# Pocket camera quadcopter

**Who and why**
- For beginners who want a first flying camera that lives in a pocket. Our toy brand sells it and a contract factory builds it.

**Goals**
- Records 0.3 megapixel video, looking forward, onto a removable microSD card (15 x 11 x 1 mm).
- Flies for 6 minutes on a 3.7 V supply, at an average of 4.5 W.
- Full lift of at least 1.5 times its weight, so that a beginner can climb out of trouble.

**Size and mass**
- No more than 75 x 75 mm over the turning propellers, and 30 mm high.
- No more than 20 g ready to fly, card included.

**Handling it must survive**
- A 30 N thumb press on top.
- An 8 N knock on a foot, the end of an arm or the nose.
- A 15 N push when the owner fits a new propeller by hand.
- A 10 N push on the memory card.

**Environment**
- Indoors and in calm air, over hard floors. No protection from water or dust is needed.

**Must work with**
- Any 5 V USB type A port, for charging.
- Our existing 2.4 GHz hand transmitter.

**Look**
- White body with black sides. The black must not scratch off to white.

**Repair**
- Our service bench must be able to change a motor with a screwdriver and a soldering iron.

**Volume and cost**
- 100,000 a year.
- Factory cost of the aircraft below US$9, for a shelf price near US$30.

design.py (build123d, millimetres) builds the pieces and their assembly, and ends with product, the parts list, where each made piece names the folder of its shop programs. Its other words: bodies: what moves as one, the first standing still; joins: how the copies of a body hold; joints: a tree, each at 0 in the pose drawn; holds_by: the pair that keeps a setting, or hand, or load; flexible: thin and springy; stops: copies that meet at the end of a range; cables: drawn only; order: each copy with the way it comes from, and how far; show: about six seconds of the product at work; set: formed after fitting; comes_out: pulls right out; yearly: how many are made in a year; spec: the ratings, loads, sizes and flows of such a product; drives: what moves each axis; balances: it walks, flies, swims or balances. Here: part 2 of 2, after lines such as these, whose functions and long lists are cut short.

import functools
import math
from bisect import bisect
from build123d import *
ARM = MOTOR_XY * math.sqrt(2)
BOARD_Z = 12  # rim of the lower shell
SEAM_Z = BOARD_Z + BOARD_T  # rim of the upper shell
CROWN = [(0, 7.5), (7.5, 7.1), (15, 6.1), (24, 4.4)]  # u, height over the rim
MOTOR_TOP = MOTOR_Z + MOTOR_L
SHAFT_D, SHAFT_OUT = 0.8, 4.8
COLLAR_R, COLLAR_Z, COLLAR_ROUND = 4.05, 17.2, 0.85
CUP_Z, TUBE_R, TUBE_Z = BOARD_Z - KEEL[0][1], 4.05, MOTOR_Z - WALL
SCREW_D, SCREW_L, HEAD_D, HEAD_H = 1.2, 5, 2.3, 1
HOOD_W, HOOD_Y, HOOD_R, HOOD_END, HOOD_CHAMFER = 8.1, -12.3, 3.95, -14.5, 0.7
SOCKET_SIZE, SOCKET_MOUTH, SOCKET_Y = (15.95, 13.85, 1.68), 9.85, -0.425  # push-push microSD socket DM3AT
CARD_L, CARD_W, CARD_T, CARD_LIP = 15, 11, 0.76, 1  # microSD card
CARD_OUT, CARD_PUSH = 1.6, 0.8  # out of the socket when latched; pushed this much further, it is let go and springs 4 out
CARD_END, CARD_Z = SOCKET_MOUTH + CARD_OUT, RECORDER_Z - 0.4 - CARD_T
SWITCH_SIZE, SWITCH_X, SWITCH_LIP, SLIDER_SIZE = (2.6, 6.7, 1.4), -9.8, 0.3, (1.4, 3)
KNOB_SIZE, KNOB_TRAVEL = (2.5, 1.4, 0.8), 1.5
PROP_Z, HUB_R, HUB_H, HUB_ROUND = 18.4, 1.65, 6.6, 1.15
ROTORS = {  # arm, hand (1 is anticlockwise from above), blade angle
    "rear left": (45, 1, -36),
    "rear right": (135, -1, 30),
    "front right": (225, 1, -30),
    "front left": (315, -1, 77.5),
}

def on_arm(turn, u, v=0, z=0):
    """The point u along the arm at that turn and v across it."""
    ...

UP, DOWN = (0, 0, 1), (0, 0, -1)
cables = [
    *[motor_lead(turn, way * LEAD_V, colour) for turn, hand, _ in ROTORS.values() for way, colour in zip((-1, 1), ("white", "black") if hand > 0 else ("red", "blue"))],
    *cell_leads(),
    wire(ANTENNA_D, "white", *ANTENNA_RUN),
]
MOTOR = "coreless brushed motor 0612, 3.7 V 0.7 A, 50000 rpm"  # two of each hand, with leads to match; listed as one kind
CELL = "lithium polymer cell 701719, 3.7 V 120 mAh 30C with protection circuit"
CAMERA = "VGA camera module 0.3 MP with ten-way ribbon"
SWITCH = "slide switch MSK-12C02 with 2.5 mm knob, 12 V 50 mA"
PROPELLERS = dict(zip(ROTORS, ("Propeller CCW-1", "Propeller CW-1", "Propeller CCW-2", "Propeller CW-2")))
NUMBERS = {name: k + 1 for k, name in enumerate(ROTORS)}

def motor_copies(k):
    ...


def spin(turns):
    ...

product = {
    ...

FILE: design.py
    "pieces": {
        "Upper shell": {"folder": "upper_shell", "material": "ABS", "finish": "#f2f2f8 plastic"},
        "Cowl": {"folder": "cowl", "material": "ABS", "finish": "black plastic", "set": True},
        "Lower shell": {"folder": "lower_shell", "material": "ABS", "finish": "#f2f2f8 plastic"},
        "Propeller CCW": {"folder": "propeller_ccw", "material": "PA6", "finish": "#f2f0f4 plastic"},
        "Propeller CW": {"folder": "propeller_cw", "material": "PA6", "finish": "#f2f0f4 plastic"},
        "Flight board": {"folder": "flight_board", "material": "FR4", "finish": "#1f4a30 plastic"},
        "Recorder board": {"folder": "recorder_board", "material": "FR4", "finish": "#1f4a30 plastic"},
        "Cell pad": {"folder": "cell_pad", "material": "foam", "finish": "black foam"},
        "Motor can": {"bought": MOTOR, "material": "steel", "finish": "steel", "grams": 0.45},
        "Motor magnet": {"bought": MOTOR, "material": "NdFeB", "finish": "dark grey paint", "grams": 0.55},
        "Motor bush": {"bought": MOTOR, "material": "sintered bronze", "finish": "bronze", "grams": 0.01},
        "Motor cap": {"bought": MOTOR, "material": "PA6", "finish": "white plastic", "grams": 0.05},
        "Motor shaft": {"bought": MOTOR, "material": "steel", "finish": "steel", "grams": 0.06},
        "Motor winding": {"bought": MOTOR, "material": "copper", "finish": "copper", "grams": 0.17},
        "Cell": {"bought": CELL, "finish": "aluminium", "grams": 3},
        "Cell head": {"bought": CELL, "finish": "#c8961e plastic", "grams": 0.2},
        "Camera": {"bought": CAMERA, "finish": "black plastic", "grams": 0.15},
        "Camera lens": {"bought": CAMERA, "material": "glass", "finish": "clear"},
        "Camera ribbon": {"bought": CAMERA, "finish": "#c8781e plastic", "flexible": True, "grams": 0.02},
        "Ribbon socket": {"bought": "FPC socket FH34SRJ-10S-0.5SH", "finish": "#d8d0b8 plastic", "grams": 0.04},
        "Card socket": {"bought": "push-push microSD socket Hirose DM3AT-SF-PEJM5", "finish": "steel", "grams": 0.45},
        "Memory card": {"bought": "microSD card 2 GB", "finish": "black plastic", "grams": 0.25},
        "Pin header": {"bought": "pin header 1 x 3, 1.27 mm pitch, 1 A", "finish": "black plastic", "grams": 0.04},
        "Charging socket": {"bought": "socket JST SH SM02B-SRSS-TB, 1 A", "finish": "#ece8dc plastic", "grams": 0.07},
        "Switch body": {"bought": SWITCH, "finish": "steel", "grams": 0.07},
        "Switch slider": {"bought": SWITCH, "finish": "#a08c4c plastic", "grams": 0.01},
        "Screw": {"bought": f"TAPPING {SCREW_D}x{SCREW_L}"},
    },
    "bodies": {
        "frame": [],
        **{f"{name} rotor": [f"Motor shaft-{k}", f"Motor winding-{k}", PROPELLERS[name]] for name, k in NUMBERS.items()},
        "slider": ["Switch slider-1"],
        "card": ["Memory card-1"],
    },
    "joins": [
        ["Lower shell-1", "Upper shell-1", "snap"],
        *[[PROPELLERS[name], f"Motor shaft-{k}", "press"] for name, k in NUMBERS.items()],
        *[[f"Motor can-{k}", "Lower shell-1", "press"] for k in NUMBERS.values()],
        ["Switch body-1", "Flight board-1", "solder"],
        ["Charging socket-1", "Flight board-1", "solder"],
        ["Card socket-1", "Recorder board-1", "solder"],
        ["Ribbon socket-1", "Recorder board-1", "solder"],
        ["Camera ribbon-1", "Ribbon socket-1", "press"],  # the ribbon slides in freely, and the socket's lever then presses the contacts on it
        ["Pin header-1", "Recorder board-1", "solder"],
        ["Pin header-1", "Flight board-1", "solder"],
        ["Cowl-1", "Recorder board-1", "stake"],
        ["Camera-1", "Cowl-1", "glue"],  # block and barrel are bedded in the hood
        ["Cell pad-1", "Flight board-1", "glue"],  # the pad is self-adhesive
        ["Cell pad-1", "Cell-1", "glue"],
    ],
    "joints": [
        *[{"name": f"{name} rotor", "type": "hinge", "on": "frame", "moves": f"{name} rotor", "at": list(on_arm(turn, ARM, 0, MOTOR_TOP)), "axis": UP} for name, (turn, _, _) in ROTORS.items()],
        {"name": "power", "type": "slide", "on": "frame", "moves": "slider", "at": [SWITCH_X, 0, BOARD_Z - SWITCH_SIZE[2] / 2], "axis": [0, 1, 0], "range": [-KNOB_TRAVEL, 0],
         "holds_by": ["Switch slider-1", "Switch body-1"]},
        {"name": "card", "type": "slide", "on": "frame", "moves": "card", "at": [CARD_END, 0, CARD_Z], "axis": [1, 0, 0], "range": [-CARD_PUSH, CARD_L], "comes_out": True,
         "holds_by": ["Memory card-1", "Card socket-1"]},
    ],
    "stops": [
        *[{"joint": "power", "at": at, "between": ["Switch slider-1", "Switch body-1"]} for at in (-KNOB_TRAVEL, 0)],
        {"joint": "card", "at": -CARD_PUSH, "between": ["Memory card-1", "Card socket-1"]},
    ],
    "drives": [{"joint": f"{name} rotor", "by": [f"Motor can-{k}", f"Motor winding-{k}"], "rated": 0.00015, "peak": 0.0003, "speed": 300000, "brake": False} for name, k in NUMBERS.items()],
    "balances": True,
    "cables": cables,
    "order": [  # the upper shell lies on its back; pins and leads are soldered from the flight board's open underside, in steps that aren't listed
        {"group": "recorder", "steps": [
            {"put": ["Recorder board-1"]},
            {"put": ["Ribbon socket-1"], "from": UP, "travel": 5},
            {"put": ["Card socket-1", "Pin header-1"], "from": DOWN, "travel": 5},
            {"put": ["Camera-1", "Camera lens-1", "Camera ribbon-1"], "from": [0, -1, 0], "travel": 8},
        ]},
        {"group": "canopy", "steps": [
            {"put": ["Cowl-1"]},
            {"put": ["@recorder"], "from": DOWN, "travel": 10},
        ]},
        {"group": "controller", "steps": [
            {"put": ["Flight board-1"]},
            {"put": ["Switch body-1", "Switch slider-1"], "from": DOWN, "travel": 5},
            {"put": ["Charging socket-1"], "from": UP, "travel": 5},
        ]},
        {"put": ["Upper shell-1"]},
        {"put": ["@canopy"], "from": DOWN, "travel": 10},
        {"put": ["@controller"], "from": DOWN, "travel": 10},
        *[{"put": motor_copies(k), "from": DOWN, "travel": 15} for k in NUMBERS.values()],
        {"put": ["Cell pad-1"], "from": DOWN, "travel": 8},
        {"put": ["Cell-1", "Cell head-1"], "from": DOWN, "travel": 10},
        {"put": ["Lower shell-1"], "from": DOWN, "travel": 16},
        {"put": [f"Screw-{k}" for k in NUMBERS.values()], "from": DOWN, "travel": 18},
        {"put": list(PROPELLERS.values()), "from": UP, "travel": 8},
        {"put": ["Memory card-1"], "from": [1, 0, 0], "travel": 30},
    ],
    "show": [
        {"move": {"power": -KNOB_TRAVEL}, "seconds": 0.6},
        {"light": True, "seconds": 0.4},
        {"move": spin(1), "seconds": 1.3},
        {"move": spin(10), "seconds": 3.5, "steady": True},
    ],
    "spec": {
        "size": [None, None, PROP_Z + HUB_H],
        "grams": 16.8,
        "volts": 3.7,
        "watts": 4.5,
        "run_hours": 0.1,
        "loads": [  # a thumb on the crown, a rotor's thrust, a propeller's hub pushed home on its shaft, a knock of 50 g on a foot, a pod and the nose, and the card pushed home
            {"on": "Upper shell-1", "newtons": 30, "way": DOWN, "at": [0, 0, SEAM_Z + CROWN[0][1]]},
            {"on": "Propeller CW-1", "newtons": 0.1, "way": UP},
            {"on": "Motor shaft-2", "newtons": 15, "way": DOWN, "at": list(on_arm(135, ARM, 0, MOTOR_TOP + SHAFT_OUT))},
            {"on": "Lower shell-1", "newtons": 8, "way": list(on_arm(45, 0, -1)), "at": list(on_arm(45, ARM, TUBE_R - 0.3, 0.5))},
            {"on": "Upper shell-1", "newtons": 8, "way": list(on_arm(45, 0, -1)), "at": list(on_arm(45, ARM, COLLAR_R, COLLAR_Z))},
            {"on": "Lower shell-1", "newtons": 8, "way": UP, "at": [0, HOOD_END + HOOD_CHAMFER, SEAM_Z - HOOD_R]},
            {"on": "Card socket-1", "newtons": 10, "way": [-1, 0, 0], "at": [SOCKET_MOUTH, 0, CARD_Z]},
        ],
    },
}
